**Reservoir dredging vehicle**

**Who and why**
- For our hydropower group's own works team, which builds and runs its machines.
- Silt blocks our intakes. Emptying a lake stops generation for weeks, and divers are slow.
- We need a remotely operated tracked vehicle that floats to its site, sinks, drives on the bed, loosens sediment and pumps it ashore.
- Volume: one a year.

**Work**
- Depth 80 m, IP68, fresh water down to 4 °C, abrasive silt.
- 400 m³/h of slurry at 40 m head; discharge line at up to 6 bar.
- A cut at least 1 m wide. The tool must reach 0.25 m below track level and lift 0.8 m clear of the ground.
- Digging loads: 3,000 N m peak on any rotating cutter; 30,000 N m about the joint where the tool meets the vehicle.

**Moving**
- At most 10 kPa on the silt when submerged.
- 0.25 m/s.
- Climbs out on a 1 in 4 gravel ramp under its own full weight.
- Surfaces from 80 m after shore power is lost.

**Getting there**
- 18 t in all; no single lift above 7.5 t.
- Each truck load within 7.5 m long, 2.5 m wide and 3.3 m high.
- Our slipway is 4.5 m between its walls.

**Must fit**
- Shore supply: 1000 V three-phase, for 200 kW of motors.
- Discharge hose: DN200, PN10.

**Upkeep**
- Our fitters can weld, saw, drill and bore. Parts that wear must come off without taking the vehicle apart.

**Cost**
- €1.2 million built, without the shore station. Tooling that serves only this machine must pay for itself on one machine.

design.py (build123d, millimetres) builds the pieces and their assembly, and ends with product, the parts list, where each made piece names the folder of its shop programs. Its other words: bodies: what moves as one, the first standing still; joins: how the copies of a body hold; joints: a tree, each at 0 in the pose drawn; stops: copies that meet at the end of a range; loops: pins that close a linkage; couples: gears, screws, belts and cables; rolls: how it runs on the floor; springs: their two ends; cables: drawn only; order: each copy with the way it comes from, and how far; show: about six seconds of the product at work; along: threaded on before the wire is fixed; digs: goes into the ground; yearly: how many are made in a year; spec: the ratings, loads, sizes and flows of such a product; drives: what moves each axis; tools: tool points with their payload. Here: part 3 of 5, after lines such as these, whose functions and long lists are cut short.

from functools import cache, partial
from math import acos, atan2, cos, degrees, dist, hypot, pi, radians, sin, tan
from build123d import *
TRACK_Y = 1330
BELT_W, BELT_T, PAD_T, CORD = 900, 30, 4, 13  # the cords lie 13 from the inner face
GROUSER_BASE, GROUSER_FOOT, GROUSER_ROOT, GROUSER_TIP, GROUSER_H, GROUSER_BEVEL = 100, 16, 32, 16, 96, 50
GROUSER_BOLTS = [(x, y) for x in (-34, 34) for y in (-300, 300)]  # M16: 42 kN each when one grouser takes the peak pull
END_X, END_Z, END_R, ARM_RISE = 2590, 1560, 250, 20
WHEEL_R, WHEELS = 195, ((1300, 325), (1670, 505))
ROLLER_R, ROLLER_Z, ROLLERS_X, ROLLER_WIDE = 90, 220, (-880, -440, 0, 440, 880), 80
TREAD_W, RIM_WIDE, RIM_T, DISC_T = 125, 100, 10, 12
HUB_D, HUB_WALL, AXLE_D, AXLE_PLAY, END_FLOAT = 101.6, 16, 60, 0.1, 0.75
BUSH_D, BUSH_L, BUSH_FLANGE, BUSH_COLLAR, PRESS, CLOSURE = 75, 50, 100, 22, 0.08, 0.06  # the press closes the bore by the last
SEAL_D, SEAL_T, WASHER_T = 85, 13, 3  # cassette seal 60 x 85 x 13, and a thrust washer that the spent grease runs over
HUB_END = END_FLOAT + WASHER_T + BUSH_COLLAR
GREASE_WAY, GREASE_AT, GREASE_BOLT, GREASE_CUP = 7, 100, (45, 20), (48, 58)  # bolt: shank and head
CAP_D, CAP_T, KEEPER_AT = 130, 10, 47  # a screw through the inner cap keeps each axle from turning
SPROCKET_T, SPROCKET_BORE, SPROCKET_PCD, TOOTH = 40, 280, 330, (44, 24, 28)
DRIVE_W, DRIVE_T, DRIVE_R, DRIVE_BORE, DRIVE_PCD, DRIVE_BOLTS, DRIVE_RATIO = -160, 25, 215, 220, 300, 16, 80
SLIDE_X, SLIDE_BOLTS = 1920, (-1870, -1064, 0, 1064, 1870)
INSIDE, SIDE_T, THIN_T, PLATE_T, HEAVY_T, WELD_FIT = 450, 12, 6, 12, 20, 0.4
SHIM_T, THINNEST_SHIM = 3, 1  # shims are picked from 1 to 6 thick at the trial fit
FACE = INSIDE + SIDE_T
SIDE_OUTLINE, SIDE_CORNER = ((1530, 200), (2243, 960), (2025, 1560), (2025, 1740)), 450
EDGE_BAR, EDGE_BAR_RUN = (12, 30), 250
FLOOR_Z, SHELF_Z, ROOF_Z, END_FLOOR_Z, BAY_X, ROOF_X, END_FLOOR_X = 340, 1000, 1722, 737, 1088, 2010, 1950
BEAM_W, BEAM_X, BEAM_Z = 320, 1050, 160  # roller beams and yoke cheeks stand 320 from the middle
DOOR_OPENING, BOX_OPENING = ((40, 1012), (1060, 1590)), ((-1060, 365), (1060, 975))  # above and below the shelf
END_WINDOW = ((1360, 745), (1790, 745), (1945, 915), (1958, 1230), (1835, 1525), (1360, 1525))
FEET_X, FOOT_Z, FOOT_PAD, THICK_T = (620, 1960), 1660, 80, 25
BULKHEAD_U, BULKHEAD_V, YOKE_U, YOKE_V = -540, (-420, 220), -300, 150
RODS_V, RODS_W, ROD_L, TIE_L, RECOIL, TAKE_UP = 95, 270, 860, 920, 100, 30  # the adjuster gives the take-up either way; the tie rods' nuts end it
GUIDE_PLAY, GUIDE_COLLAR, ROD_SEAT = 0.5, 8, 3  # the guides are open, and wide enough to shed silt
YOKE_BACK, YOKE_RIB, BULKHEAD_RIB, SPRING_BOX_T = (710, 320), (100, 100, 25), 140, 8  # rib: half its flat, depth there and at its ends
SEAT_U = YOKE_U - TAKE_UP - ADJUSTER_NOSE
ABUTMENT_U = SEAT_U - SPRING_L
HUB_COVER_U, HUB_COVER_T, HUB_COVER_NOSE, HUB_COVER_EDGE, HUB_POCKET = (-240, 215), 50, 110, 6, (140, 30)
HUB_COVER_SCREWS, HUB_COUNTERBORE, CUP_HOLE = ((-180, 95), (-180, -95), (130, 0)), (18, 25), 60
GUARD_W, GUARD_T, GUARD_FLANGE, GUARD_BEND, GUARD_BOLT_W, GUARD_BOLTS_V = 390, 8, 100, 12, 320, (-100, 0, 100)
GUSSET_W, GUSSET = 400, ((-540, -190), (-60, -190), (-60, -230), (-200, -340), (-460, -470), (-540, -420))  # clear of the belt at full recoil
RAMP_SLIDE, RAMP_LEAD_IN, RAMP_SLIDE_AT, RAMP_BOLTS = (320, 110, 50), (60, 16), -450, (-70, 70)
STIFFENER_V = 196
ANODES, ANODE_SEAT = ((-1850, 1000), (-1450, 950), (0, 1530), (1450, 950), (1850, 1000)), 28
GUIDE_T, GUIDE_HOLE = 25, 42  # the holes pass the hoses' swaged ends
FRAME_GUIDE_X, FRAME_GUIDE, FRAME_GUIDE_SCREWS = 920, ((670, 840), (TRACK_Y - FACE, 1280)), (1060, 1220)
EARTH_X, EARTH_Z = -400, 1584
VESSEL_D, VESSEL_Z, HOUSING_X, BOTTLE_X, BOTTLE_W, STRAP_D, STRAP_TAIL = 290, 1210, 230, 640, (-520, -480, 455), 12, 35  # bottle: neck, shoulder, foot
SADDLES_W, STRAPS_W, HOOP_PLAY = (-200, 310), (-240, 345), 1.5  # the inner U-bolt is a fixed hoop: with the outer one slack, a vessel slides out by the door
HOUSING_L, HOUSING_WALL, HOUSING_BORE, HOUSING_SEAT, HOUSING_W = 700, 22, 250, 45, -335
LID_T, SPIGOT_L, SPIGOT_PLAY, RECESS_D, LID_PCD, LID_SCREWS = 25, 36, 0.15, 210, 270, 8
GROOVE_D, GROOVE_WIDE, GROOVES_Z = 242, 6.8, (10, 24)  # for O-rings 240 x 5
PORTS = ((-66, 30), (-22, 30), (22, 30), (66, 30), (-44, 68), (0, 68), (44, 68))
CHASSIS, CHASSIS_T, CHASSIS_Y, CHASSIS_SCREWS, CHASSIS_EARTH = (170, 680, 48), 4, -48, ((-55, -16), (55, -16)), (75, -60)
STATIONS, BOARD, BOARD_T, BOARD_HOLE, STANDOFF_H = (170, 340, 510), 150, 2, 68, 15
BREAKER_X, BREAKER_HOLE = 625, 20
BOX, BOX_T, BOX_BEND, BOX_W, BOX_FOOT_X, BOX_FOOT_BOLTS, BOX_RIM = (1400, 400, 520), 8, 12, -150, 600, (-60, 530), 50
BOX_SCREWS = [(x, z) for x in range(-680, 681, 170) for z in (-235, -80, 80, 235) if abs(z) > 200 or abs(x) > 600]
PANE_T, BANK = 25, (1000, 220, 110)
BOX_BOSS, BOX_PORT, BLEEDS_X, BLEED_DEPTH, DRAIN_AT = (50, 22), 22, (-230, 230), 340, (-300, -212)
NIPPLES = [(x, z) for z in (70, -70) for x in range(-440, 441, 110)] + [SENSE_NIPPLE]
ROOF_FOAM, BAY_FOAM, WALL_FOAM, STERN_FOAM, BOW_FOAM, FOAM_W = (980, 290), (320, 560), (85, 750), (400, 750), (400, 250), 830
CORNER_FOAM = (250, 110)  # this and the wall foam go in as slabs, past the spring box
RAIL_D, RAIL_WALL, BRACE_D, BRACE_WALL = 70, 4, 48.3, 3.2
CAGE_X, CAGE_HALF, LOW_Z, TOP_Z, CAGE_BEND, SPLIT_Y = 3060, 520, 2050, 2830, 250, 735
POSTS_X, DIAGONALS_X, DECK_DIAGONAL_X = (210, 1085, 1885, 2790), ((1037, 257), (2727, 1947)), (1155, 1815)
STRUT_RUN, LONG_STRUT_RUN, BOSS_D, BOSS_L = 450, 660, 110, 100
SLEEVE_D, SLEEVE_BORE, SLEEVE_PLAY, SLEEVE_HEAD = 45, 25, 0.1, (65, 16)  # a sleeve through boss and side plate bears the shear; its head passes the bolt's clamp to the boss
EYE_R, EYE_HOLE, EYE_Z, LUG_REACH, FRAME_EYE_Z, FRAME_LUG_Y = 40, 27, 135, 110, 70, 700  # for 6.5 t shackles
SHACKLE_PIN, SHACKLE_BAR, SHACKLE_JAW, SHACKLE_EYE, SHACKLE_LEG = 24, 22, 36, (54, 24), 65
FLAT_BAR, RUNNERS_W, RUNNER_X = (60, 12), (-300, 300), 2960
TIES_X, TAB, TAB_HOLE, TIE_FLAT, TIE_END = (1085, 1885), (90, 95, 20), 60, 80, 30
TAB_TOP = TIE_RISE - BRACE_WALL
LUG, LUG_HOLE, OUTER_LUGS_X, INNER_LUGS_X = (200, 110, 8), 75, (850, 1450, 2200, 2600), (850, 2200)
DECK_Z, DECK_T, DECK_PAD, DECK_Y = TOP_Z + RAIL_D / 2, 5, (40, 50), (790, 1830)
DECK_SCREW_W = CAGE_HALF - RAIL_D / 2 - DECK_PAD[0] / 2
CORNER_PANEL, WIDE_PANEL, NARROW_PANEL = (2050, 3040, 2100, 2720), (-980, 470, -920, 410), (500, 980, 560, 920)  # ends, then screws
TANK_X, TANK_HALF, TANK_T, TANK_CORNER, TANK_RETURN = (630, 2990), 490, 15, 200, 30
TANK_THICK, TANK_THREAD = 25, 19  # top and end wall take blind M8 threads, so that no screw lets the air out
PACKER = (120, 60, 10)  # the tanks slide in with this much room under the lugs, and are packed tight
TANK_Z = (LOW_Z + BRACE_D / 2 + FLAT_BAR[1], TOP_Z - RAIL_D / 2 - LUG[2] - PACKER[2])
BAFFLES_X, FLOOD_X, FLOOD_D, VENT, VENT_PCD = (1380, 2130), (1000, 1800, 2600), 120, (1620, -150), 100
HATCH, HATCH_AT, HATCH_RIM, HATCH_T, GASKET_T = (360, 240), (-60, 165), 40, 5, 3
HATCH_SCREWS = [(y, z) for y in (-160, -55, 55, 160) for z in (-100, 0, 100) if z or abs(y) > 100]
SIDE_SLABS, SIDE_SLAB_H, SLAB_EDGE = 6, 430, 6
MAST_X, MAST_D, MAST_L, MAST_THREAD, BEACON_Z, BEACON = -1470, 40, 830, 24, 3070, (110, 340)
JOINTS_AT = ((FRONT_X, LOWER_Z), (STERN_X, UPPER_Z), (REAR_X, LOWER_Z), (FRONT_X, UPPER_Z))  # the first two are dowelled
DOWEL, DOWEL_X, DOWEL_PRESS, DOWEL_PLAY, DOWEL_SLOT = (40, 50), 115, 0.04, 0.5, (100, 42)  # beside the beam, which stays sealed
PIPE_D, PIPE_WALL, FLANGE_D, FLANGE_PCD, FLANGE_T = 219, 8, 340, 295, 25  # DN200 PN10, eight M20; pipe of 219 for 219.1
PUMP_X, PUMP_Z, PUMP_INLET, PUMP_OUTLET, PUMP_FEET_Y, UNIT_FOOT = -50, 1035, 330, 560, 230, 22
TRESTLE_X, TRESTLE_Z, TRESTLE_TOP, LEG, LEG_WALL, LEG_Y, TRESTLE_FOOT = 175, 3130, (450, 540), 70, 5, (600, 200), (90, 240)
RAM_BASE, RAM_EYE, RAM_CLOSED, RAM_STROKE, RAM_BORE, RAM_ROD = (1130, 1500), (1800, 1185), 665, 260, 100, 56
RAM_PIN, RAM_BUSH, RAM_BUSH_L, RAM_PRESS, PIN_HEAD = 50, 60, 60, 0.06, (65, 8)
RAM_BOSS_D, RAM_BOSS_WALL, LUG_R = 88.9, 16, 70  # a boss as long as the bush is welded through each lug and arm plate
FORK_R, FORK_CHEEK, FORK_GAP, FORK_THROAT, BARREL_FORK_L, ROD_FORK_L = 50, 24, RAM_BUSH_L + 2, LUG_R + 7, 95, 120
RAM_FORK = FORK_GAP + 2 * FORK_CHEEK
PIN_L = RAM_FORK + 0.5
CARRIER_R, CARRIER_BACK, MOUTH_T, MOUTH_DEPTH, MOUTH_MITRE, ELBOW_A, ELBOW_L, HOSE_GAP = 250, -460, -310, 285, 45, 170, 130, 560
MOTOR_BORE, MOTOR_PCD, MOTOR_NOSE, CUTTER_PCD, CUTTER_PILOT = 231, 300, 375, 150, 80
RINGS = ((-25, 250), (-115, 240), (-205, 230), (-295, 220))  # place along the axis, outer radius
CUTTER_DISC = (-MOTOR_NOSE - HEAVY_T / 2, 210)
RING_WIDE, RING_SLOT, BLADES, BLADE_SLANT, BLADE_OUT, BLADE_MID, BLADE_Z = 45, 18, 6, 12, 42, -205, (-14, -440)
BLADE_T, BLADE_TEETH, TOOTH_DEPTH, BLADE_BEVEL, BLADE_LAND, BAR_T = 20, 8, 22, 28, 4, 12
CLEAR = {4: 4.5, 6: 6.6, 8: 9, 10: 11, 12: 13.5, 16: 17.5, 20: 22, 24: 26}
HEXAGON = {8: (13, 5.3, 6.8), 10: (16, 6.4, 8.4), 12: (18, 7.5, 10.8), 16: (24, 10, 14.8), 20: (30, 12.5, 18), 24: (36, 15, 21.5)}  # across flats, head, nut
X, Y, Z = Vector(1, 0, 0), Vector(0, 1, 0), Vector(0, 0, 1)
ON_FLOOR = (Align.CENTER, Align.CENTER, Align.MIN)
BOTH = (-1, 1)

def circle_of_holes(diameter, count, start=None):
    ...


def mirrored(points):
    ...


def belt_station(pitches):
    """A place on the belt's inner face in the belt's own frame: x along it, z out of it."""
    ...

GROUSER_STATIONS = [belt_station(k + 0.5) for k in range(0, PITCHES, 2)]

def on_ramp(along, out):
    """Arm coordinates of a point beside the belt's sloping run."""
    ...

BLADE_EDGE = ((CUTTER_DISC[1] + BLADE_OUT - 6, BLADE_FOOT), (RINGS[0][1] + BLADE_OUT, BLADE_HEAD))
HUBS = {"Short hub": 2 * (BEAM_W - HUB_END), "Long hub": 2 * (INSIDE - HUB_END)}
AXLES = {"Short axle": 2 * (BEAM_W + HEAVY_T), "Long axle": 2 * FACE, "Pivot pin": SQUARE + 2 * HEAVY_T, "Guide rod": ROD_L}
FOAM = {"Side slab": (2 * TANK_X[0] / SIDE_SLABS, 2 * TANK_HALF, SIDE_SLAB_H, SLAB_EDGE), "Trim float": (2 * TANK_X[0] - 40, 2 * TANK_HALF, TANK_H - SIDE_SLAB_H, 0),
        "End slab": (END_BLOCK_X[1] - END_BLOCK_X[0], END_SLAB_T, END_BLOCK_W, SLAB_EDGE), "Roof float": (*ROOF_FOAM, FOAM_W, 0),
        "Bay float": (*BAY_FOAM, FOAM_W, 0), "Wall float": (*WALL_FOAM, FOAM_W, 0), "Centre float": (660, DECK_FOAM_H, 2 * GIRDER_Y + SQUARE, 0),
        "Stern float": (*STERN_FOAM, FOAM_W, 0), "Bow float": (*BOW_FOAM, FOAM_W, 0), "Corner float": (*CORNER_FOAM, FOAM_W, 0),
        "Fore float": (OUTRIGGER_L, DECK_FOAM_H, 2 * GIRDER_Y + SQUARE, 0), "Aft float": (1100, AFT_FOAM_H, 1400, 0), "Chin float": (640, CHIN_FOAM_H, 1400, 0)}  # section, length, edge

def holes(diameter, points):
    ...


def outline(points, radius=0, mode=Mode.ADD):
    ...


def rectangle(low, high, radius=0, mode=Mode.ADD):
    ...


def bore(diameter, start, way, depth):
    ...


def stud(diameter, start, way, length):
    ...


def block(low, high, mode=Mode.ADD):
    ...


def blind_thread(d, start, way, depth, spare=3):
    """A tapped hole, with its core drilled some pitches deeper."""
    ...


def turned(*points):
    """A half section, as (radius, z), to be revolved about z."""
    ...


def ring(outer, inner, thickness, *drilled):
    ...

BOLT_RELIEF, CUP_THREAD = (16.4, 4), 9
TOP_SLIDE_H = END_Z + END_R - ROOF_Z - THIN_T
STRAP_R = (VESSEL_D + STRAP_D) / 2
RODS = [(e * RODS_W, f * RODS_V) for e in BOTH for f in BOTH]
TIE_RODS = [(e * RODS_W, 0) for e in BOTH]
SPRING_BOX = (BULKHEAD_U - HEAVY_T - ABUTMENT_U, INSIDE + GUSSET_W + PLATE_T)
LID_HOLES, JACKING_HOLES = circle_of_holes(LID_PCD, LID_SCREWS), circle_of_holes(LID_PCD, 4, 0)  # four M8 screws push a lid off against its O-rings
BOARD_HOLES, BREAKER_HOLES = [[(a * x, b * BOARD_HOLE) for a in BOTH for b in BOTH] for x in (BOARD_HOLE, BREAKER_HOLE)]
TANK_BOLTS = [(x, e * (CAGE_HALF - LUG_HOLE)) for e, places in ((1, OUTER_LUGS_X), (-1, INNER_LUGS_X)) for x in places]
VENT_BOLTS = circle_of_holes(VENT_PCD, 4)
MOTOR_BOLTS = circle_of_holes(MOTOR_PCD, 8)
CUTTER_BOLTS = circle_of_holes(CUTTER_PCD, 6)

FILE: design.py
def make_suction_grid():
    """Lies on the mouth's slant, and keeps out stones that would not pass the impeller."""
    with BuildPart() as grid:
        with BuildSketch():
            SlotOverall(round(PIPE_D / cos(radians(MOUTH_MITRE))), PIPE_D - 2)
            SlotOverall(276, 56, mode=Mode.SUBTRACT)
            with Locations((0, -66), (0, 66)):
                SlotOverall(170, 52, mode=Mode.SUBTRACT)
        extrude(amount=PLATE_T)
    return grid.part


def cylinder_fork(reach):
    with BuildSketch(Plane.XZ) as cheek:
        Circle(FORK_R)
        rectangle((-FORK_R, 0), (FORK_R, reach))
        Circle(RAM_PIN / 2, mode=Mode.SUBTRACT)
    extrude(cheek.sketch, amount=RAM_FORK / 2, both=True)
    Box(2 * FORK_R, FORK_GAP, 2 * FORK_THROAT, mode=Mode.SUBTRACT)
    with Locations(*[Plane(Y * e * RAM_FORK / 2, z_dir=-Y * e) for e in BOTH]):
        Cone(RAM_PIN / 2 + 1, RAM_PIN / 2 - 1, 2, align=ON_FLOOR, mode=Mode.SUBTRACT)


CROSS_PORTS, CROSS_PORT_Y = (112, 490), 70  # just beyond each end of the bore; the outer ones are plugged


def make_lift_cylinder_barrel():
    with BuildPart() as barrel:
        cylinder_fork(BARREL_FORK_L)
        revolve(turned((0, BARREL_FORK_L), (58, BARREL_FORK_L), (58, 530), (RAM_ROD / 2 + 0.05, 530), (RAM_ROD / 2 + 0.05, 200 + RAM_STROKE), (RAM_BORE / 2, 200 + RAM_STROKE), (RAM_BORE / 2, 130), (0, 130)), Axis.Z)
        block((53, -35, 190), (110, 35, 330))  # load-holding valves
        for z in CROSS_PORTS:
            for e in BOTH:
                stud(28, (0, e * CROSS_PORT_Y, z), -Y * e, CROSS_PORT_Y - RAM_BORE / 2 - 2)
    return barrel.part


def make_lift_cylinder_rod():
    with BuildPart() as rod:
        cylinder_fork(-ROD_FORK_L)
        stud(RAM_ROD, -Z * 95, -Z, RAM_CLOSED - 250)
        stud(RAM_BORE - 0.1, Z * (130 - RAM_CLOSED), Z, 70)
    return rod.part


PIN_CROSS, PIN_WAY = 48, 58  # the grease holes: the cross hole's place under the head, and the way from the nipple to it


def make_cylinder_pin():
    radius, (head, high) = (RAM_PIN - AXLE_PLAY) / 2, PIN_HEAD
    with BuildPart() as pin:
        revolve(turned((0, -high), (head / 2, -high), (head / 2, 0), (radius, 0), (radius, PIN_L - 2), (radius - 2, PIN_L), (0, PIN_L)), Axis.Z)
        blind_thread(12, Z * PIN_L, -Z, 24)
        blind_thread(6, -Z * high, Z, 8, PIN_WAY - 8)
        bore(4, (-radius, 0, PIN_CROSS), X, RAM_PIN)
    return pin.part


def make_pin_keeper():
    return ring(PIN_HEAD[0], CLEAR[12], CAP_T)


def make_cylinder_boss():
    """Fillet-welded all round on both sides of its plate; each pair is then bored in line."""
    with BuildPart() as boss:
        Cylinder(RAM_BOSS_D / 2, RAM_BUSH_L)
        Hole(RAM_BUSH / 2)
    return boss.part


def make_cylinder_bush():
    seat, inner = (RAM_BUSH + RAM_PRESS) / 2, (RAM_PIN + CLOSURE) / 2
    with BuildPart() as bush:
        revolve(turned((inner, 0), (seat, 0), (seat, RAM_BUSH_L - 1), (seat - 1, RAM_BUSH_L), (inner + 0.5, RAM_BUSH_L), (inner, RAM_BUSH_L - 0.5)), Axis.Z)
    return bush.part


MOTOR_TOP = 215


def make_cutter_motor_case():
    with BuildPart() as case:
        revolve(turned((0, MOTOR_TOP), (105, MOTOR_TOP), (125, MOTOR_TOP - 20), (125, THICK_T + UNIT_FOOT), (170, THICK_T + UNIT_FOOT), (170, THICK_T), (115, THICK_T), (115, 0), (105, -20), (105, 45 - MOTOR_NOSE),
                       (68, 45 - MOTOR_NOSE), (68, -325), (75, -325), (75, -280), (68, -280), (68, -105), (75, -105), (75, -60), (46, -60), (46, 60), (95, 60), (95, 170), (0, 170)), Axis.Z)
        for x, y in MOTOR_BOLTS:
            bore(CLEAR[16], (x, y, THICK_T), Z, UNIT_FOOT)
        for y in BOTH:
            stud(40, (30, 45 * y, MOTOR_TOP), Z, 55)
            stud(36, (40, 45 * y, MOTOR_TOP + 35), -X, 90)
        stud(24, (-120, 0, 150), -X, 30)  # case drain
    return case.part


def make_cutter_motor_shaft():
    """Cylinder block, shaft and output flange."""
    with BuildPart() as shaft:
        revolve(turned((0, 169.9), (92, 169.9), (92, 60.1), (44.95, 60.1), (44.95, 40 - MOTOR_NOSE), (100, 40 - MOTOR_NOSE), (100, -MOTOR_NOSE), (CUTTER_PILOT / 2 - 0.05, -MOTOR_NOSE),
                       (CUTTER_PILOT / 2 - 0.05, -MOTOR_NOSE - 15), (0, -MOTOR_NOSE - 15)), Axis.Z)
        for x, y in CUTTER_BOLTS:
            bore(16, (x, y, -MOTOR_NOSE), Z, 32)
    return shaft.part


def make_cutter_motor_bearing():
    return ring(150, 90, 45)


def cutter_slots(place, radius, thickness):
    """Slots for the slanted blades, and for the bars between them."""
    slant = radians(BLADE_SLANT)
    wide = BLADE_T / cos(slant) + thickness * tan(slant) + 0.2
    with PolarLocations(0, BLADES):
        with Locations((radius - RING_SLOT, (place - BLADE_MID) * tan(slant))):
            Rectangle(2 * RING_SLOT, wide, align=(Align.MIN, Align.CENTER), mode=Mode.SUBTRACT)
    with PolarLocations(radius - RING_SLOT, BLADES, 180 / BLADES):
        Rectangle(2 * RING_SLOT, BAR_T + 0.2, align=(Align.MIN, Align.CENTER), mode=Mode.SUBTRACT)


@cache
def cutter_ring(k):
    place, radius = RINGS[k]
    with BuildPart() as hoop:
        with BuildSketch():
            Circle(radius)
            Circle(radius - RING_WIDE, mode=Mode.SUBTRACT)
            cutter_slots(place, radius, PLATE_T)
        extrude(amount=PLATE_T)
    return hoop.part


def make_cutter_ring_a():
    return cutter_ring(0)


def make_cutter_ring_b():
    return cutter_ring(1)


def make_cutter_ring_c():
    return cutter_ring(2)


def make_cutter_ring_d():
    return cutter_ring(3)


def make_cutter_disc():
    with BuildPart() as disc:
        with BuildSketch():
            Circle(CUTTER_DISC[1])
            cutter_slots(*CUTTER_DISC, HEAVY_T)
            holes(CUTTER_PILOT, [(0, 0)])
            holes(CLEAR[16], CUTTER_BOLTS)
            holes(45, circle_of_holes(290, BLADES, 15))
        extrude(amount=HEAVY_T)
    return disc.part


def stepped_back(stretch):
    """The edge that lies in the rings' slots, from the top down."""
    return [(radius - RING_SLOT, (place - BLADE_MID) * stretch + e * 16) for place, radius in (*RINGS, CUTTER_DISC) for e in (1, -1)]


def blade_outline():
    (low_x, foot), (high_x, head) = BLADE_EDGE
    edge = lambda f, depth=0: (low_x + (high_x - low_x) * f - depth, foot + (head - foot) * f)
    teeth = [p for k in range(BLADE_TEETH) for p in (edge(k / BLADE_TEETH), edge((k + 0.35) / BLADE_TEETH), edge((k + 0.8) / BLADE_TEETH, TOOTH_DEPTH))]
    back = stepped_back(1 / cos(radians(BLADE_SLANT)))
    heel = back[-1][0]
    outline([*teeth, edge(1, TOOTH_DEPTH), (back[0][0], head), *back[1:], (heel - 30, back[-1][1] - 6), (heel - 20, foot), (heel + 15, foot + TOOTH_DEPTH)])


def make_cutter_blade():
    (low_x, foot), (high_x, head) = BLADE_EDGE
    along = Vector(high_x - low_x, head - foot).normalized()
    rise = 20 * tan(radians(BLADE_BEVEL))
    with BuildPart() as blade:
        with BuildSketch():
            blade_outline()
        extrude(amount=BLADE_T)
        with BuildSketch(Plane((low_x, foot, BLADE_T / 2), x_dir=(-along.Y, along.X, 0), z_dir=along)):
            for e in BOTH:
                outline([(0, e * BLADE_LAND / 2), (20, e * (BLADE_LAND / 2 + rise)), (-5, e * (BLADE_LAND / 2 + rise)), (-5, e * BLADE_LAND / 2)])
        extrude(amount=2 * (head - foot), both=True, mode=Mode.SUBTRACT)
    return blade.part


def make_cutter_bar():
    back = stepped_back(1)
    with BuildPart() as bar:
        with BuildSketch():
            outline([*back, (back[-1][0] + RING_SLOT + 2, back[-1][1]), (back[0][0] + RING_SLOT + 6, back[0][1])])
        extrude(amount=BAR_T)
    return bar.part


@cache
def stud_mounted(diameter, height):
    with BuildPart() as sensor:
        Cylinder(diameter / 2, height, align=ON_FLOOR)
        fillet(sensor.edges().group_by(Axis.Z)[-1], diameter / 4)
        stud(16, (0, 0, 0), -Z, 22)
    return sensor.part


def make_sonar():
    return stud_mounted(110, 220)


def make_tilt_sensor():
    return stud_mounted(70, 70)


def make_eye_bolt():
    with BuildPart() as eye:
        stud(35, (0, 0, 0), Z, 13)
        stud(16, (0, 0, 0), -Z, 24)
        with Locations((0, 0, 36)):
            Torus(24.5, 7, rotation=(90, 90, 0))
    return eye.part


# ================================================================ standard fasteners

def shank(d, length):
    revolve(turned((0, 0), (d / 2, 0), (d / 2, 0.6 - length), (d / 2 - 0.6, -length), (0, -length)), Axis.Z)


def hexagon(across, height):
    extrude(Face(Wire.make_polygon(circle_of_holes(across / cos(pi / 6), 6, 0))), amount=height, dir=Z)


@cache
def hex_bolt(d, length):
    with BuildPart() as bolt:
        hexagon(*HEXAGON[d][:2])
        shank(d, length)
    return bolt.part


@cache
def cap_screw(d, length):
    with BuildPart() as screw:
        stud({4: 7, 6: 10, 8: 13, 10: 16, 12: 18}[d], (0, 0, 0), Z, d)
        shank(d, length)
        with BuildSketch(Plane.XY.offset(d)):
            RegularPolygon({4: 3, 6: 5, 8: 6, 10: 8, 12: 10}[d] / 2, 6, major_radius=False)
        extrude(amount=-0.55 * d, mode=Mode.SUBTRACT)
    return screw.part


@cache
def button_screw(d, length):
    with BuildPart() as screw:
        revolve(turned((0, 0), (0.875 * d, 0), (0.875 * d, 0.1 * d), (0.7 * d, 0.35 * d), (0.38 * d, 0.55 * d), (0, 0.55 * d)), Axis.Z)
        shank(d, length)
        with BuildSketch(Plane.XY.offset(0.55 * d)):
            RegularPolygon({8: 5, 10: 6}[d] / 2, 6, major_radius=False)
        extrude(amount=-0.33 * d, mode=Mode.SUBTRACT)
    return screw.part


@cache
def lock_nut(d):
    across, _, height = HEXAGON[d]
    with BuildPart() as nut:
        hexagon(across, height)
        stud(0.9 * across, Z * height, Z, height / 3)
        bore(d, (0, 0, 0), Z, 2 * height)
    return nut.part


def plain_nut(d, across, height):
    with BuildPart() as nut:
        hexagon(across, height)
        bore(d, (0, 0, 0), Z, height)
    return nut.part


@cache
def threaded_rod(d, length):
    with BuildPart() as rod:
        shank(d, length)
    return rod.part


# ================================================================ where each copy lies, what joins it and how it goes in

PLACES, FASTENERS, BODIES, JOINS, JOINTS, COUPLES, DRIVES = {}, {}, {"frame": []}, [], [], [], []
STOPS, SPRINGS, LOOPS, ROLLING = [], [], [], []
STANDARD = {"Bolt": "ISO4017", "Cap screw": "ISO4762", "Button screw": "ISO7380"}
SIDES = {-1: "right", 1: "left"}
DRIVE_GRADE = "10.9 zinc flake"  # for flanges that carry torque by friction, for the shoe plate, and under the lifting lugs


def at(origin, z=Z, x=None):
    return Location(Plane(origin, x_dir=x or (X if abs(Vector(z).X) < 1e-6 else Y), z_dir=z))


def flat(middle, x, y, thickness):
    """A flat piece by its middle plane, and the ways its x and y point."""
    z = x.cross(y)
    return at(middle - z * thickness / 2, z, x)


def between(start, end, rail=X):
    way = (end - start).normalized()
    rail = rail * (-1 if rail.dot(way) < -1e-6 else 1)
    return at(start, way, rail - way * rail.dot(way))


def point(place, *local):
    return (place * Pos(*local)).position


def figures(vector):
    return [round(v, 4) + 0.0 for v in vector]


def join(these, those, how="weld"):
    JOINS.extend([a, b, how] for a in these for b in those)


def join_each(these, those, how="weld"):
    JOINS.extend([a, b, how] for a, b in zip(these, those))


def hinge(name, on, centre, axis, **words):
    JOINTS.append({"name": name, "type": "hinge", "on": on, "moves": name, "at": figures(centre), "axis": figures(axis), **words})

class Stage:
    """What is put together aside, as one group of the order."""

    def __init__(self, name, body="frame"):
        self.name, self.body, self.steps = name, body, []

    def place(self, piece, places, body=None):
        known = PLACES.setdefault(piece, [])
        names = [f"{piece}-{len(known) + k + 1}" for k in range(len(places))]
        known += places
        BODIES.setdefault(body or self.body, []).extend(names)
        return names

    def step(self, names, *moves, **words):
        if len(moves) == 1:
            words.update({"from": figures(moves[0].normalized()), "travel": round(moves[0].length)})
        elif moves:
            words["path"] = [figures(move) for move in moves]
        self.steps.append({"put": list(names), **words})

    def put(self, piece, places, *moves, to=(), how="weld", body=None, **words):
        names = self.place(piece, places if isinstance(places, list) else [places], body)
        self.step(names, *moves, **words)
        join(names, to, how)
        return names

    def screw(self, kind, d, length, seats, way, *then, body=None, grade="A4", lock="thread lock"):
        """Screws whose heads bear at the seats, and that come from the side that way points to."""
        piece = f"{kind} M{d}x{length}, {lock}"
        FASTENERS[piece] = f"{STANDARD[kind]} M{d}x{length} {grade}"
        return self.put(piece, [at(seat, way, None if abs(way.Y) < 0.99 else X) for seat in seats], way * (length + 4), *then, body=body)

    def screw_round(self, d, length, face, circle, height):
        """Flange bolts under something wider: each comes in from the side, and then down into its hole."""
        for x, y in circle:
            seat = point(face, x, y, height)
            self.screw("Bolt", d, length, [seat], face.z_axis.direction, (seat - point(face, 0, 0, height)).normalized() * 400)

    def take(self, other, *moves):
        self.steps.append({"group": other.name, "steps": other.steps})
        self.step([f"@{other.name}"], *moves)


def beside(s, x, w, z):
    return Vector(x, s * (TRACK_Y + w), z)


def arm_ways(e):
    c, n = cos(radians(ARM_RISE)), sin(radians(ARM_RISE))
    return Vector(e * c, 0, n), Vector(-e * n, 0, c)


def on_arm(s, e, u, v, w):
    along, across = arm_ways(e)
    return beside(s, e * END_X, w, END_Z) + along * u + across * v


def bushes(stage, seat_in, place):
    way = place.z_axis.direction
    bush = stage.put("Flanged bush", place, way * (BUSH_L + 10), to=seat_in, how="press")
    stage.put("Shaft seal", place * Pos(0, 0, BUSH_COLLAR - SEAL_T), way * 30, to=bush, how="press")


def thrust_washers(stage, centre, half, *moves):
    """Against the plates that stand half to each side."""
    stage.put("Thrust washer", [at(centre + way * half, -way) for way in (Y, -Y)], *moves)


def capped(stage, piece, centres, come_from, *then, fore=X):
    """Dead axles, each with a cap and a bolt at both ends. The cap toward the middle of the robot is screwed to its plate as well, and its bolt takes the grease."""
    stage.put(piece, [at(c, Y) for c in centres], come_from * (AXLES[piece] + 150))
    inward = -Y if centres[0].Y > 0 else Y
    seats = lambda way, height=0: [c + way * (AXLES[piece] / 2 + height) for c in centres]
    stage.put("Keeper cap", [at(seat, inward, fore) for seat in seats(inward)], inward * 20, *then)
    stage.screw("Cap screw", 10, 20, [seat + fore * KEEPER_AT for seat in seats(inward, CAP_T)], inward, *then)
    stage.put("Grease bolt", [at(seat, inward) for seat in seats(inward, CAP_T)], inward * (GREASE_BOLT[0] + 4), *then)
    stage.put("Grease cup", [at(seat, inward) for seat in seats(inward, CAP_T + GREASE_BOLT[1])], inward * (CUP_THREAD + 4), *then)
    stage.put("Axle cap", [at(seat, -inward, fore) for seat in seats(-inward)], -inward * 20, *then)
    stage.screw("Bolt", 20, 45, seats(-inward, CAP_T), -inward, *then)


def wheel(stage, name, kind, hub_piece, centre, on, *moves):
    """A twin wheel, welded on its hub and then bushed. Gives one of its treads."""
    group = Stage(name, name)
    barrel = group.put(hub_piece, at(centre, Y))
    for way in (Y, -Y):
        if kind == "Roller":
            tread = group.put("Roller tread", at(centre + way * TREAD_W, way), way * 250, to=barrel)
        else:
            disc = group.put(f"{kind} disc", at(centre + way * (TREAD_W + (RIM_WIDE - DISC_T) / 2), way), way * 350, to=barrel)
            tread = group.put(f"{kind} rim", at(centre + way * TREAD_W, way), way * 350, to=disc)
    for way in (Y, -Y):
        bushes(group, barrel, at(centre + way * HUBS[hub_piece] / 2, way))
    stage.take(group, *moves)
    thrust_washers(stage, centre, HUBS[hub_piece] / 2 + HUB_END, *moves)
    hinge(name, on, centre, Y)
    return name, tread[0]


def earth_boss(stage, foot, way, on):
    stage.put("Earth boss", at(foot, way), way * 100, to=on)
    stage.screw("Bolt", 10, 16, [foot + way * DECK_PAD[1]], way)


def side_frame(stage, s):
    out, spot = Y * s, lambda x, w, z: beside(s, x, w, z)
    feet = [(x, FOOT_Z) for x, _ in mirrored([(x, 0) for x in FEET_X])]
    inner = stage.put("Inner plate", flat(spot(0, -INSIDE - SIDE_T / 2, 0), X, Z, SIDE_T))
    pads = stage.put("Joint pad", [flat(spot(x, -FACE - THICK_T / 2, z), X, Z, THICK_T) for x, z in JOINTS_AT], -out * 100, to=inner)
    stage.put("Foot pad", [flat(spot(x, THICK_T / 2 - INSIDE, z), X, Z, THICK_T) for x, z in feet], out * 100, to=inner)
    level = lambda x, z, thickness=THIN_T: flat(spot(x, 0, z + thickness / 2), X, out, thickness)
    floor = stage.put("Floor", level(0, FLOOR_Z, PLATE_T), out * 1000, to=inner)
    stage.put("Roller beam", [flat(spot(0, f * (BEAM_W + HEAVY_T / 2), 0), X, Z, HEAVY_T) for f in BOTH], -Z * 400, to=floor)
    walls = stage.put("Bay wall", [flat(spot(e * (BAY_X + THIN_T / 2), 0, (FLOOR_Z + ROOF_Z) / 2), Z, out, THIN_T) for e in BOTH], out * 1000, to=inner + floor)
    shelf = stage.put("Shelf", level(0, SHELF_Z), out * 1000, to=inner + walls)
    stage.put("Saddle", [flat(spot(e * x, w, VESSEL_Z), X, Z, PLATE_T) for x in (HOUSING_X, BOTTLE_X) for e in BOTH for w in SADDLES_W], Z * 900, to=shelf)
    ends = stage.put("End floor", [level(e * (END_FLOOR_X + BAY_X + THIN_T) / 2, END_FLOOR_Z) for e in BOTH], out * 1000, to=inner)
    join_each(ends, walls)
    (fore, up), (aft, rise) = arm_ways(1), arm_ways(-1)
    abutment = stage.put("Spring abutment", flat(on_arm(s, 1, ABUTMENT_U - THICK_T / 2, 0, 0), out, up, THICK_T), out * 1000, to=inner)
    pilot = stage.put("Spring pilot", at(on_arm(s, 1, ABUTMENT_U, 0, 0), fore), fore * 1000, to=abutment)
    front = stage.put("Front bulkhead", flat(on_arm(s, 1, BULKHEAD_U - HEAVY_T / 2, 0, 0), out, up, HEAVY_T), out * 1000, to=inner)
    boxed = lambda v, w: on_arm(s, 1, ABUTMENT_U + SPRING_BOX[0] / 2, v, w)
    lids = stage.put("Spring box plate", [flat(boxed(f * (YOKE_V + SPRING_BOX_T / 2), SPRING_BOX[1] / 2 - INSIDE), fore, out, SPRING_BOX_T) for f in BOTH], out * 1000, to=inner + abutment + front)
    stage.put("Abutment stay", flat(boxed(0, GUSSET_W + PLATE_T / 2), fore, up, PLATE_T), out * 200, to=abutment + front + lids)
    rear = stage.put("Rear bulkhead", flat(on_arm(s, -1, BULKHEAD_U - HEAVY_T / 2, 0, 0), out, rise, HEAVY_T), out * 1000, to=inner)
    ribs = stage.put("Bulkhead rib", [flat(on_arm(s, -1, BULKHEAD_U - HEAVY_T - BULKHEAD_RIB / 2, f * STIFFENER_V, 0), out, aft, HEAVY_T) for f in BOTH], out * 1000, to=inner + rear)
    drive = stage.put("Drive plate", flat(on_arm(s, -1, 0, 0, DRIVE_W - DRIVE_T / 2), aft, rise, DRIVE_T), aft * 300, to=rear)
    stage.put("Drive stiffener", [flat(on_arm(s, -1, 0, f * STIFFENER_V, DRIVE_W - DRIVE_T), aft, -out, PLATE_T) for f in BOTH], aft * 800, to=rear + drive)
    for e, bulkhead in ((1, front), (-1, rear)):
        stage.put("Ramp gusset", [flat(on_arm(s, e, 0, 0, f * (GUSSET_W + PLATE_T / 2)), *arm_ways(e), PLATE_T) for f in BOTH], arm_ways(e)[0] * 800, to=bulkhead)
    roof = stage.put("Roof", level(0, ROOF_Z), Z * 200, to=inner + walls)
    skin = Stage(f"{SIDES[s]} outer plate")
    outer = skin.put("Outer plate", flat(spot(0, INSIDE + SIDE_T / 2, 0), X, Z, SIDE_T))
    skin.put("Foot pad", [flat(spot(x, INSIDE - THICK_T / 2, z), X, Z, THICK_T) for x, z in feet], -out * 100, to=outer)
    skin.put("Edge bar", at(spot(0, FACE + EDGE_BAR[1] / 2, SIDE_OUTLINE[0][1] + EDGE_BAR[0] / 2), -Y), out * 100, to=outer)
    stage.take(skin, out * 200)
    join(outer, floor + walls + shelf + ends + front + rear + ribs + roof)
    earth_boss(stage, spot(EARTH_X, -FACE, EARTH_Z), -out, inner)
    join_each(stage.put("Dowel", [at(spot(x + DOWEL_X, -FACE, z), -out) for x, z in JOINTS_AT[:2]], -out * 100), pads, "press")
    return {"floor": floor, "roof": roof, "ends": ends, "front": front, "abutment": abutment, "pilot": pilot}


def tensioner(stage, s, frame):
    """The adjuster is pumped out with the grease gun until the belt is tight, and then recoils with the yoke as one."""
    name, out, (fore, up) = f"{SIDES[s]} tensioner", Y * s, arm_ways(1)
    spot, back_u = lambda u, v=0, w=0: on_arm(s, 1, u, v, w), ABUTMENT_U - THICK_T
    stage.put("Guide bush", [at(spot(BULKHEAD_U, v, w), fore) for w, v in RODS], fore * (BUSH_L + 10), to=frame["front"], how="press")
    for f in BOTH:
        stage.put("Guide bush", [at(spot(back_u, v, w), -fore) for w, v in RODS if w * f > 0], -fore * (BUSH_L + 10), out * 900, to=frame["abutment"], how="press")
    spring = stage.put("Recoil spring", at(spot(ABUTMENT_U), fore), fore * 1100)
    barrel = stage.place("Adjuster barrel", [at(spot(SEAT_U), fore, out)], name)
    stage.step(barrel + stage.place("Adjuster ram", [at(spot(YOKE_U), fore, out)], name), fore * 1200)
    nut = stage.put("Adjuster nut", at(spot(back_u), -fore), -fore * 55, out * 900, body=name)
    stage.put("Guide rod", [at(spot(YOKE_U + ROD_SEAT - ROD_L / 2, v, w), fore) for w, v in RODS], fore * 1200, body=name)
    yoke = Stage(name, name)
    back = yoke.put("Yoke back", at(spot(YOKE_U + THICK_T), -fore))
    yoke.put("Yoke rib", [flat(spot(YOKE_U, f * (YOKE_BACK[1] - HEAVY_T) / 2), out, -fore, HEAVY_T) for f in BOTH], -fore * 100, to=back)
    yoke.put("Yoke cheek", [flat(spot(0, 0, f * (BEAM_W + HEAVY_T / 2)), fore, up, HEAVY_T) for f in BOTH], fore * 100, to=back)
    yoke.put("Tie rod, thread lock", [at(spot(YOKE_U + THICK_T, v, w), fore) for w, v in TIE_RODS], -fore * 100)
    stage.take(yoke, fore * 1200)
    stage.screw("Bolt", 20, 55, [spot(YOKE_U + THICK_T, v, w) for w, v in [*RODS, (0, 0)]], fore, body=name)  # the rods find their places in the bushes first
    for w, v in TIE_RODS:
        stage.put("Lock nut M24", at(spot(back_u - TAKE_UP, v, w), -fore), -fore * 45, out * 900, body=name)
    fitted = Stage(name, name)
    idler = wheel(fitted, f"{SIDES[s]} idler", "Idler", "Short hub", spot(0), name, fore * 500)
    capped(fitted, "Short axle", [spot(0)], out, fore=fore)
    for f, piece in zip(BOTH, ("Inner hub cover", "Hub cover")):
        fitted.put(piece, at(spot(0, 0, f * (BEAM_W + HEAVY_T)), out * f, fore), out * f * 150)
        fitted.screw("Cap screw", 10, 45, [spot(u, v, f * (BEAM_W + HEAVY_T + HUB_COVER_T - HUB_COUNTERBORE[1])) for u, v in HUB_COVER_SCREWS], out * f)
    stage.steps += fitted.steps
    JOINTS.append({"name": name, "type": "slide", "on": "frame", "moves": name, "at": figures(spot(0)), "axis": figures(fore), "range": [-RECOIL, 0]})
    STOPS.extend([{"joint": name, "at": -RECOIL, "between": barrel + frame["pilot"]}, {"joint": name, "at": 0, "between": nut + frame["abutment"]}])
    SPRINGS.append({"copy": spring[0], "from": ["frame", figures(spot(ABUTMENT_U))], "to": [name, figures(spot(SEAT_U))]})
    return idler


def final_drive(stage, s):
    track, motor, out, (aft, _) = f"{SIDES[s]} track", f"{SIDES[s]} travel motor", Y * s, arm_ways(-1)
    centre = on_arm(s, -1, 0, 0, 0)
    fixed, turning = at(centre, out, aft), at(centre, out, belt_station(0).z_axis.direction)
    spindle = stage.place("Final drive spindle", [fixed])
    case, rotor = stage.place("Final drive hub", [turning], track), stage.place("Final drive rotor", [fixed], motor)
    inside = stage.place("Final drive bearing", [fixed * Pos(0, 0, z) for z in (-95, 2)]) + stage.place("Final drive seal", [fixed * Pos(0, 0, -112)])
    stage.step(spindle + case + rotor + inside, out * 1000)
    stage.screw("Bolt", 16, 55, [point(fixed, x, y, DRIVE_W - DRIVE_T) for x, y in circle_of_holes(DRIVE_PCD, DRIVE_BOLTS)], -out, grade=DRIVE_GRADE)
    sprocket = stage.put("Sprocket", turning * Pos(0, 0, -SPROCKET_T / 2), out * 230, aft * 800, body=track)
    stage.screw("Bolt", 16, 70, [point(turning, x, y, SPROCKET_T / 2) for x, y in circle_of_holes(SPROCKET_PCD, DRIVE_BOLTS)], out, body=track, grade=DRIVE_GRADE)
    stage.put("Drive guard", at(on_arm(s, -1, BULKHEAD_U, 0, GUARD_W), -out, aft), aft * 900)
    stage.screw("Bolt", 12, 25, [on_arm(s, -1, BULKHEAD_U + GUARD_T, v, GUARD_BOLT_W) for v in GUARD_BOLTS_V], aft)
    hinge(track, "frame", centre, Y)
    hinge(motor, "frame", centre, Y)
    COUPLES.append({"follows": motor, "drive": track, "ratio": -DRIVE_RATIO, "between": rotor + case, "unit": True})
    DRIVES.append({"joint": track, "by": spindle + rotor, "rated": 15000, "peak": 20000, "speed": 60, "brake": True})
    return track, sprocket


DOOR_WAY_X, END_WAY_X = sum(x for x, _ in DOOR_OPENING) / 2, END_WINDOW[0][0] + CORNER_FOAM[0] / 2 + 5  # where things pass the outer plate
END_WAY_Z = END_WINDOW[-1][1] - CORNER_FOAM[1] / 2 - 35


def running_gear(stage, s, frame):
    out, side = Y * s, SIDES[s]
    corners = [beside(s, x, 0, z) for x, z in mirrored(WHEELS[::-1])]
    rollers = [beside(s, x, 0, ROLLER_Z) for x in ROLLERS_X]
    carried = [wheel(stage, f"{side} corner wheel {k + 1}", "Wheel", "Long hub", c, "frame", -Z * 700) for k, c in enumerate(corners)]
    capped(stage, "Long axle", corners, out)
    for k, c in enumerate(rollers):
        wheel(stage, f"{side} roller {k + 1}", "Roller", "Short hub", c, "frame", -Z * 300)
    capped(stage, "Short axle", rollers, -out, -Z * 200)
    carried.append(tensioner(stage, s, frame))
    track, sprocket = final_drive(stage, s)
    lanes = [f * (TREAD_W + RIM_WIDE / 2) for f in BOTH]
    stage.put("Top slide", [at(beside(s, 0, w, END_Z + END_R - TOP_SLIDE_H / 2), X, Z) for w in lanes], Z * 100)
    for x in SLIDE_BOLTS:
        way_in = (END_WAY_X if abs(x) > BAY_X else DOOR_WAY_X) * (-1 if x < 0 else 1)
        stage.screw("Bolt", 12, 40, [beside(s, x, w, ROOF_Z) for w in lanes], -Z, X * (way_in - x), -Z * 210, out * 1000)
    for e in BOTH:
        spot = lambda along, height, w: on_arm(s, e, *on_ramp(RAMP_SLIDE_AT + along, END_R - height), w)
        along, outward = (spot(1, 0, 0) - spot(0, 0, 0)), (spot(0, 0, 0) - spot(0, 1, 0))
        stage.put("Ramp slide", [flat(spot(0, RAMP_SLIDE[1] / 2, f * (GUSSET_W - RAMP_SLIDE[2] / 2)), along, outward, RAMP_SLIDE[2]) for f in BOTH], outward * 300)
        for f in BOTH:
            stage.screw("Bolt", 12, 45, [spot(x, RAMP_SLIDE[1] - 30, f * (GUSSET_W + PLATE_T)) for x in RAMP_BOLTS], out * f)
    middle = Pos(beside(s, 0, 0, 0))
    belt = stage.put("Track belt", middle, in_place="wound")
    runs = {}
    for station in GROUSER_STATIONS:
        runs.setdefault(tuple(figures(station.z_axis.direction)), []).append(middle * station * Pos(0, 0, BELT_T + PAD_T))
    for seats in runs.values():
        way = seats[0].z_axis.direction
        stage.put("Grouser", [seat * Rot(90, 0, 0) for seat in seats], way * 100)
        stage.screw("Bolt", 16, 40, [point(seat, x, y, GROUSER_FOOT) for seat in seats for x, y in GROUSER_BOLTS], way)
    COUPLES.extend({"follows": name, "drive": track, "between": [tread] + sprocket, "belt": belt[0]} for name, tread in carried)
    ROLLING.append([track, *sprocket])


# Each housing's place, its units, and what is screwed into its ports
HOUSINGS = {"control": (-HOUSING_X, ("Controller", "Inertial unit", "Fibre switch"), ("Fibre connector", *["Subsea connector"] * 4, "Depth sensor", "Subsea connector")),
            "power": (HOUSING_X, ("Power supply", "Valve driver board", "Valve driver board"), ("Mains connector", *["Subsea connector"] * 4, "Screw plug", "Subsea connector"))}


def housing_place(name):
    return at(beside(-1, HOUSINGS[name][0], HOUSING_W, VESSEL_Z), -Y, X)


def chassis_place(name):
    return housing_place(name) * at((0, CHASSIS_Y, 0), Y, Z)


def pressure_housing(stage, name):
    base, deck, way = housing_place(name), chassis_place(name), -Y
    can, rack, end = Stage(f"{name} housing"), Stage(f"{name} rack"), Stage(f"{name} lid")
    far = base * Pos(0, 0, HOUSING_L) * Rot(180, 0, 0)
    for group, piece, place in ((rack, "Connector lid", base), (end, "Plain lid", far)):
        lid = group.put(piece, place)
        for z in GROOVES_Z:
            group.put("Lid O-ring", place * Pos(0, 0, z), place.z_axis.direction * 60, to=lid, how="press")
    for piece, (x, y) in zip(HOUSINGS[name][2], PORTS):
        rack.put(piece, at(point(base, x, y, -LID_T), -way), -way * 40)
    rack.put("Chassis", deck, way * 100)
    rack.screw("Cap screw", 6, 12, [point(base, x, y, CHASSIS_T) for x, y in CHASSIS_SCREWS], way, way * SPIGOT_L, Z * 200)
    rack.put("End disc", base * Pos(0, 0, CHASSIS[1]), way * 100)
    rack.screw("Cap screw", 6, 20, [point(base, x, y, CHASSIS[1] - CHASSIS_T) for x, y in CHASSIS_SCREWS], -way, Z * 200)
    rack.put("Breaker", deck * Pos(BREAKER_X, 0, CHASSIS_T), Z * 200)
    rack.screw("Cap screw", 4, 8, [point(deck, BREAKER_X + a, b, CHASSIS_T + BOARD_T) for a, b in BREAKER_HOLES], Z)
    if name == "power":
        rack.screw("Cap screw", 4, 8, [point(deck, *CHASSIS_EARTH, CHASSIS_T)], Z)
    for x, piece in zip(STATIONS, HOUSINGS[name][1]):
        seat, board = deck * Pos(x, 0, CHASSIS_T), piece.endswith("board")
        if board:
            rack.put("Standoff", [seat * Pos(a, b, 0) for a, b in BOARD_HOLES], Z * 30)
        rack.put(piece, seat * Pos(0, 0, STANDOFF_H * board), Z * 100)
        rack.screw("Cap screw", 4, 8, [point(seat, a, b, STANDOFF_H * board + BOARD_T) for a, b in BOARD_HOLES], Z)
    tube = can.put("Pressure housing", base * Pos(0, 0, HOUSING_L / 2))
    for group, place, travel in ((rack, base, CHASSIS[1] + 50), (end, far, 100)):
        back = -place.z_axis.direction
        can.take(group, back * travel)
        can.screw("Cap screw", 8, 40, [point(place, x, y, -LID_T) for x, y in LID_HOLES], back)
    can.put("Screw plug", at(point(far, 0, 0, -LID_T), way), way * 40)
    stage.take(can, way * 1000)
    return tube[0]


BOX_Z = FLOOR_Z + PLATE_T + FLAT_BAR[1] + BOX[2] / 2


def valve_box(stage, s):
    out, box = Y * s, Stage(f"{SIDES[s]} valve box")
    base = at(beside(s, 0, BOX_W, BOX_Z), out, -X * s)
    shell = box.put("Valve box shell", base)
    ends = box.put("Valve box end", [flat(beside(s, e * (BOX[0] / 2 - BOX_T), BOX_W, BOX_Z), Z, out, BOX_T) for e in BOTH], out * 450, to=shell)
    box.put("Valve box rim", base * Pos(0, 0, BOX[1]), out * 100, to=shell + ends)
    box.put("Valve box foot", [flat(beside(s, e * BOX_FOOT_X, BOX_W + sum(BOX_FOOT_BOLTS) / 2, FLOOR_Z + PLATE_T + FLAT_BAR[1] / 2), Y, X, FLAT_BAR[1]) for e in BOTH], -Z * 100, to=shell)
    ports = [at(point(base, x, BOX[2] / 2, BLEED_DEPTH)) for x in BLEEDS_X] + [at(point(base, *DRAIN_AT, 0), -out)]
    for port in ports:
        box.put("Port boss", port, port.z_axis.direction * 100, to=shell)
    box.put("Bank gasket", base * Pos(0, 0, BOX_T), out * 600)
    box.put("Valve bank", base * Pos(0, 0, BOX_T + GASKET_T), out * 600)
    box.put("Bulkhead nut", [at(point(base, x, y, 0), -out) for x, y in NIPPLES], -out * 100)
    for piece, port in zip(("Screw plug", "Relief valve", "Filling coupling"), ports):
        box.put(piece, port * Pos(0, 0, BOX_BOSS[1]), port.z_axis.direction * 40)
    height = BOX[1] + HEAVY_T
    for piece, thickness in (("Valve box gasket", GASKET_T), ("Valve box window", PANE_T), ("Window frame", PLATE_T)):
        box.put(piece, base * Pos(0, 0, height), out * 100)
        height += thickness
    box.screw("Bolt", 8, 50, [point(base, x, y, height) for x, y in BOX_SCREWS], out, lock="nylon patch")  # liquid thread lock would craze the acrylic
    stage.take(box, Z * 30, out * 1000)
    for f, w in zip(BOTH, BOX_FOOT_BOLTS):
        stage.screw("Bolt", 12, 25, [beside(s, e * BOX_FOOT_X, BOX_W + w, FLOOR_Z + PLATE_T + FLAT_BAR[1]) for e in BOTH], Z, Z * 30, out * f * 600)


def compensator_place(e):
    return at(beside(1, e * HOUSING_X, 0, VESSEL_Z), Y, Vector(3 * e, 0, 4).cross(Y))


def side_bay(stage, s, frame):
    out = Y * s
    foam = lambda x, z: at(beside(s, x, -FOAM_W / 2, z), out)
    end = (END_WINDOW[0][0] + END_WINDOW[1][0]) / 2
    stage.put("Frame hose guide", [flat(X * e * FRAME_GUIDE_X, out, Z, GUIDE_T) for e in BOTH], -out * 100)
    stage.screw("Bolt", 10, 40, [beside(s, e * FRAME_GUIDE_X, -INSIDE, z) for e in BOTH for z in FRAME_GUIDE_SCREWS], out, out * 1000)
    stage.put("Roof float", [foam(e * DOOR_WAY_X, ROOF_Z - ROOF_FOAM[1] / 2) for e in BOTH], -Z * 170, out * 1000, to=frame["roof"], how="glue")
    for piece, e, floor in (("Stern float", -1, frame["ends"][:1]), ("Bow float", 1, frame["ends"][1:])):
        above = dict.fromkeys((0, 2, 1), frame["roof"])
        for layer in (0, 1):
            for k in above:
                x, z = BAY_X + THIN_T + (k + 0.5) * CORNER_FOAM[0], ROOF_Z - (layer + 0.5) * CORNER_FOAM[1]
                moves = [X * e * (END_WAY_X - x), Z * (END_WAY_Z - z)]
                above[k] = stage.put("Corner float", foam(e * x, z), *(moves[::-1] if k == 1 else moves), out * 1000, to=above[k], how="glue")
        for k in range(3):
            x = BAY_X + THIN_T + (k + 0.5) * WALL_FOAM[0]
            stage.put("Wall float", foam(e * x, END_FLOOR_Z + THIN_T + WALL_FOAM[1] / 2), Z * 8, X * e * (END_WINDOW[0][0] + 12 + WALL_FOAM[0] / 2 - x), out * 1000, to=floor, how="glue")
        stage.put(piece, foam(e * end, END_FLOOR_Z + THIN_T + FOAM[piece][1] / 2), Z * 6, out * 1000, to=floor, how="glue")
    vessels = [e * x for x in (HOUSING_X, BOTTLE_X) for e in BOTH]
    for x in vessels:
        hoop, legs = Stage(f"{SIDES[s]} hoop {x}"), [beside(s, x + e * STRAP_R, STRAPS_W[0], SHELF_Z) for e in BOTH]
        hoop.put("U-bolt", at(beside(s, x, STRAPS_W[0], VESSEL_Z + HOOP_PLAY), -Y))
        hoop.put("Lock nut M12", [at(leg + Z * THIN_T) for leg in legs], -Z * 100)
        stage.take(hoop, Z * 52, out * 900)
        stage.put("Lock nut M12", [at(leg, -Z) for leg in legs], -Z * 45, out * 900)
    if s < 0:
        held = [pressure_housing(stage, name) for name in HOUSINGS]
    else:
        held = stage.put("Compensator", [compensator_place(e) for e in BOTH], out * 1000)
    held += stage.put("Air bottle", [at(beside(s, e * BOTTLE_X, 0, VESSEL_Z), out) for e in BOTH], out * 1000)
    join_each(stage.put("U-bolt", [at(beside(s, x, STRAPS_W[1], VESSEL_Z), -Y) for x in vessels], Z * 52, out * 900), held, "clamp")
    stage.put("Lock nut M12", [at(beside(s, x + e * STRAP_R, STRAPS_W[1], SHELF_Z), -Z) for x in vessels for e in BOTH], -Z * 45, out * 900)
    valve_box(stage, s)
    stage.put("Bay float", [foam(e * (DOOR_OPENING[1][0] - 10 - BAY_FOAM[0] / 2), FLOOR_Z + PLATE_T + BAY_FOAM[1] / 2) for e in BOTH], Z * 45, out * 1000, to=frame["floor"], how="glue")
    stage.put("Anode", [at(beside(s, x, -FACE, z), -out) for x, z in ANODES], -out * 100)
    stage.screw("Bolt", 12, 40, [beside(s, x, -FACE - ANODE_SEAT, z) for x, z in ANODES], -out)


def truss(name, s, f):
    """One side of a cage: two rails, with posts and diagonals between them and V struts below. f is 1 outside and -1 inside."""
    group, spot = Stage(name), lambda x, z: beside(s, x, f * CAGE_HALF, z)
    rail = lambda e, z: flat(spot(0, z), X * e, -Y * s, 0) if f > 0 else at(spot(0, z), X * e, Y)
    piece, rails, braces = "Outer rail" if f > 0 else "Inner rail", {}, {}
    rails[-1, LOW_Z] = group.put(piece, rail(-1, LOW_Z))
    rails[1, LOW_Z] = group.put(piece, rail(1, LOW_Z), X * 100, to=rails[-1, LOW_Z])
    for e in BOTH:
        braces[e] = group.put("Post", [between(spot(e * x, LOW_Z), spot(e * x, TOP_Z)) for x in POSTS_X], Z * 100, to=rails[e, LOW_Z])
        braces[e] += group.put("Diagonal", [between(spot(e * a, LOW_Z), spot(e * b, TOP_Z)) for a, b in DIAGONALS_X], Z * 900, to=rails[e, LOW_Z])
    rails[-1, TOP_Z] = group.put(piece, rail(-1, TOP_Z), Z * 100, to=braces[-1])
    rails[1, TOP_Z] = group.put(piece, rail(1, TOP_Z), Z * 100, to=braces[1] + rails[-1, TOP_Z])
    for e in BOTH:
        strut = lambda x, run: between(spot(e * x, FOOT_Z), spot(e * (x + run), LOW_Z))
        near, far = FEET_X
        short = group.put("Strut", [strut(near, -STRUT_RUN), strut(near, STRUT_RUN), strut(far, -STRUT_RUN)], -Z * 100, to=rails[e, LOW_Z])
        long = group.put("Long strut", strut(far, LONG_STRUT_RUN), -Z * 100, to=rails[e, LOW_Z])
        bosses = group.put("Foot boss", [at(beside(s, e * x, f * (FACE + SHIM_T), FOOT_Z), Y * s * f) for x in FEET_X], Y * s * f * 150)
        join(bosses[:1], short[:2])
        join(bosses[1:], short[2:] + long)
        for x, boss, struts in zip(FEET_X, bosses, (short[:2], short[2:])):
            group.put("Lifting lug", flat(spot(e * x, FOOT_Z), X, Z, THICK_T), Z * 100, Y * s * f * 150, to=[boss, *struts])
        inward = -Y * s * f
        group.put("Tank lug", [flat(spot(e * x, TANK_Z[1] + PACKER[2] + LUG[2] / 2) + inward * (LUG[1] / 2 - 10), X, inward, LUG[2]) for x in (OUTER_LUGS_X if f > 0 else INNER_LUGS_X)], inward * 150, to=rails[e, TOP_Z])
        pads = [e * x for x in CORNER_PANEL[2:]] + [x for x in (*WIDE_PANEL[2:], *NARROW_PANEL[2:]) if x * e > 0]
        group.put("Deck pad", [at(beside(s, x, f * DECK_SCREW_W, DECK_Z - DECK_PAD[1])) for x in pads], inward * 100, to=rails[e, TOP_Z])
        if f < 0:
            tops = [e * x for x in TIES_X] + [PUMP_X + e * TRESTLE_X] + [MAST_X] * (s > 0 > e)
            for z, places in ((TOP_Z, tops), (LOW_Z, [e * TIES_X[1]])):
                group.put("Tab", [flat(spot(x, z + TAB_TOP - TAB[2] / 2) - Y * s * (RAIL_D + TAB[1]) / 2, X, -Y * s, TAB[2]) for x in places], -Y * s * 100, to=rails[e, z])
    return group, rails


def ballast_tank(stage, s, e):
    tank, out, fore = Stage(f"{SIDES[s]} {'bow' if e > 0 else 'stern'} tank"), Y * s, X * e
    spot, mid = lambda x, w, z: beside(s, e * x, w, z), sum(TANK_Z) / 2
    handed = "Tank" if e * s > 0 else "Mirrored tank"
    top = tank.put(f"{handed} top", flat(spot(0, 0, TANK_Z[1] - TANK_THICK / 2), fore, out, TANK_THICK))
    baffles = tank.put("Tank baffle", [flat(spot(x, 0, mid + (TANK_T - TANK_THICK) / 2), out, Z, TANK_T) for x in BAFFLES_X], -Z * 100, to=top)
    inner = tank.put("Tank inner wall", flat(spot((sum(TANK_X) - TANK_THICK) / 2, TANK_T / 2 - TANK_HALF, mid), fore, Z, TANK_T), -out * 100, to=top + baffles)
    back = tank.put("Tank back wall", flat(spot(TANK_X[0] + TANK_T / 2, 0, mid), out, Z, TANK_T), -fore * 100, to=top + inner)
    outer = tank.put("Tank outer wall", at(spot(TANK_X[1], TANK_HALF, mid), -out, -fore), out * 300, to=top + baffles + back)
    end = tank.put(f"{handed} end wall", flat(spot(TANK_X[1] - TANK_THICK / 2, 0, TANK_Z[0]), out, Z, TANK_THICK), fore * 100, to=top + inner + outer)
    tank.put("Tank bottom", flat(spot(0, 0, TANK_Z[0] + TANK_T / 2), fore, out, TANK_T), -Z * 100, to=inner + back + outer + end)
    seat = at(spot(TANK_X[1], HATCH_AT[0], TANK_Z[0] + HATCH_AT[1]), fore)
    tank.put("Hatch gasket", seat, fore * 50)
    tank.put("Hatch", seat * Pos(0, 0, GASKET_T), fore * 50)
    tank.screw("Bolt", 8, 25, [point(seat, y, z, GASKET_T + HATCH_T) for y, z in HATCH_SCREWS], fore)
    stage.take(tank, Z * PACKER[2] / 2, fore * 2600)
    for f in BOTH:
        stage.put("Tank packer", [at(spot(x, w, TANK_Z[1])) for x, w in TANK_BOLTS if w * f > 0], out * f * 200)
    stage.screw("Bolt", 8, 35, [spot(x, w, TANK_Z[1] + PACKER[2] + LUG[2]) for x, w in TANK_BOLTS], Z)
    vent = at(spot(*VENT, TANK_Z[1]), Z, -out)
    stage.put("Vent gasket", vent, Z * 200)
    stage.put("Tank valve", vent * Pos(0, 0, GASKET_T), Z * 200)
    stage.screw("Bolt", 8, 30, [point(vent, x, y, GASKET_T + 10) for x, y in VENT_BOLTS], Z)


def shackle_place(s, e):
    return at(beside(s, e * FEET_X[0], CAGE_HALF, FOOT_Z + EYE_Z + (EYE_HOLE - SHACKLE_PIN) / 2), Z, Y * s)


def lug_at(spot):
    return 1 + min(range(len(PLACES["Lifting lug"])), key=lambda k: (PLACES["Lifting lug"][k].position - spot).length)

def float_cage(stage, s):
    out, cage = Y * s, Stage(f"{SIDES[s]} cage")
    (outer, outer_rails), (inner, inner_rails) = truss(f"{SIDES[s]} outer truss", s, 1), truss(f"{SIDES[s]} inner truss", s, -1)
    cage.steps += outer.steps
    across = lambda a, b, z: between(beside(s, a, -CAGE_HALF, z), beside(s, b, CAGE_HALF, z))
    lower = []
    for (e, z), rail in outer_rails.items():
        tubes = cage.put("Cross tube", [across(e * x, e * x, z) for x in POSTS_X], -out * 1200, to=rail)
        if z == TOP_Z:
            tubes += cage.put("Deck diagonal", across(*[e * x for x in DECK_DIAGONAL_X], z), -out * 1200, to=rail)
        else:
            lower += tubes
        join(inner_rails[e, z], tubes + rail)
    runners = cage.put("Runner", [flat(beside(s, 0, w, TANK_Z[0] - FLAT_BAR[1] / 2), X, Y, FLAT_BAR[1]) for w in RUNNERS_W], -out * 1000, to=lower)
    cage.take(inner, -out * 400)
    for (e, z), rail in outer_rails.items():
        cage.put("Rail tongue", at(Vector(e * CAGE_X, s * SPLIT_Y, z), -out, Z), -out * 100, to=rail)
    stack, width = Stage(f"{SIDES[s]} foam"), FOAM["Side slab"][0]
    slabs = []
    for k in range(SIDE_SLABS):
        slabs += stack.put("Side slab", at(beside(s, (k + 0.5) * width - TANK_X[0], 0, TANK_Z[0])), *[X * 100] * bool(k), to=slabs[-1:], how="glue")
    stack.put("Trim float", at(beside(s, 0, 0, TANK_Z[0] + SIDE_SLAB_H)), Z * 100, to=slabs, how="glue")
    cage.take(stack, Z * PACKER[2] / 2, X * 3900)
    join(slabs[2:4], runners, "glue")
    for e in BOTH:
        ballast_tank(cage, s, e)
    for piece, (_, _, *screws), ends in (("Corner panel", CORNER_PANEL, BOTH), ("Wide panel", WIDE_PANEL, [1]), ("Narrow panel", NARROW_PANEL, [1])):
        cage.put(piece, [flat(Z * (DECK_Z + DECK_T / 2), X * e, out, DECK_T) for e in ends], Z * 100)
        seats = [beside(s, e * x, f * DECK_SCREW_W, DECK_Z + DECK_T) for e in ends for x in screws for f in BOTH]
        if s > 0 and piece == "Corner panel":
            cage.put("Camera", at(seats.pop()), Z * 100)
        cage.screw("Button screw", 10, 20, seats, Z)
    stage.take(cage, Z * 500)
    for f in BOTH:
        feet = lambda w: [beside(s, e * x, f * (FACE + w), FOOT_Z) for x in FEET_X for e in BOTH]
        stage.put("Foot shim", [at(foot, out * f) for foot in feet(0)], Z * 150)
        stage.put("Shear sleeve", [at(foot, out * f) for foot in feet(SHIM_T + BOSS_L)], out * f * 150)
        stage.screw("Bolt", 24, 160, feet(SHIM_T + BOSS_L + SLEEVE_HEAD[1]), out * f, grade=DRIVE_GRADE)
    for e in BOTH:
        eye = shackle_place(s, e)
        stage.put("Shackle", eye, Z * 75, out * 200, to=[f"Lifting lug-{lug_at(eye.position)}"], how="linked")
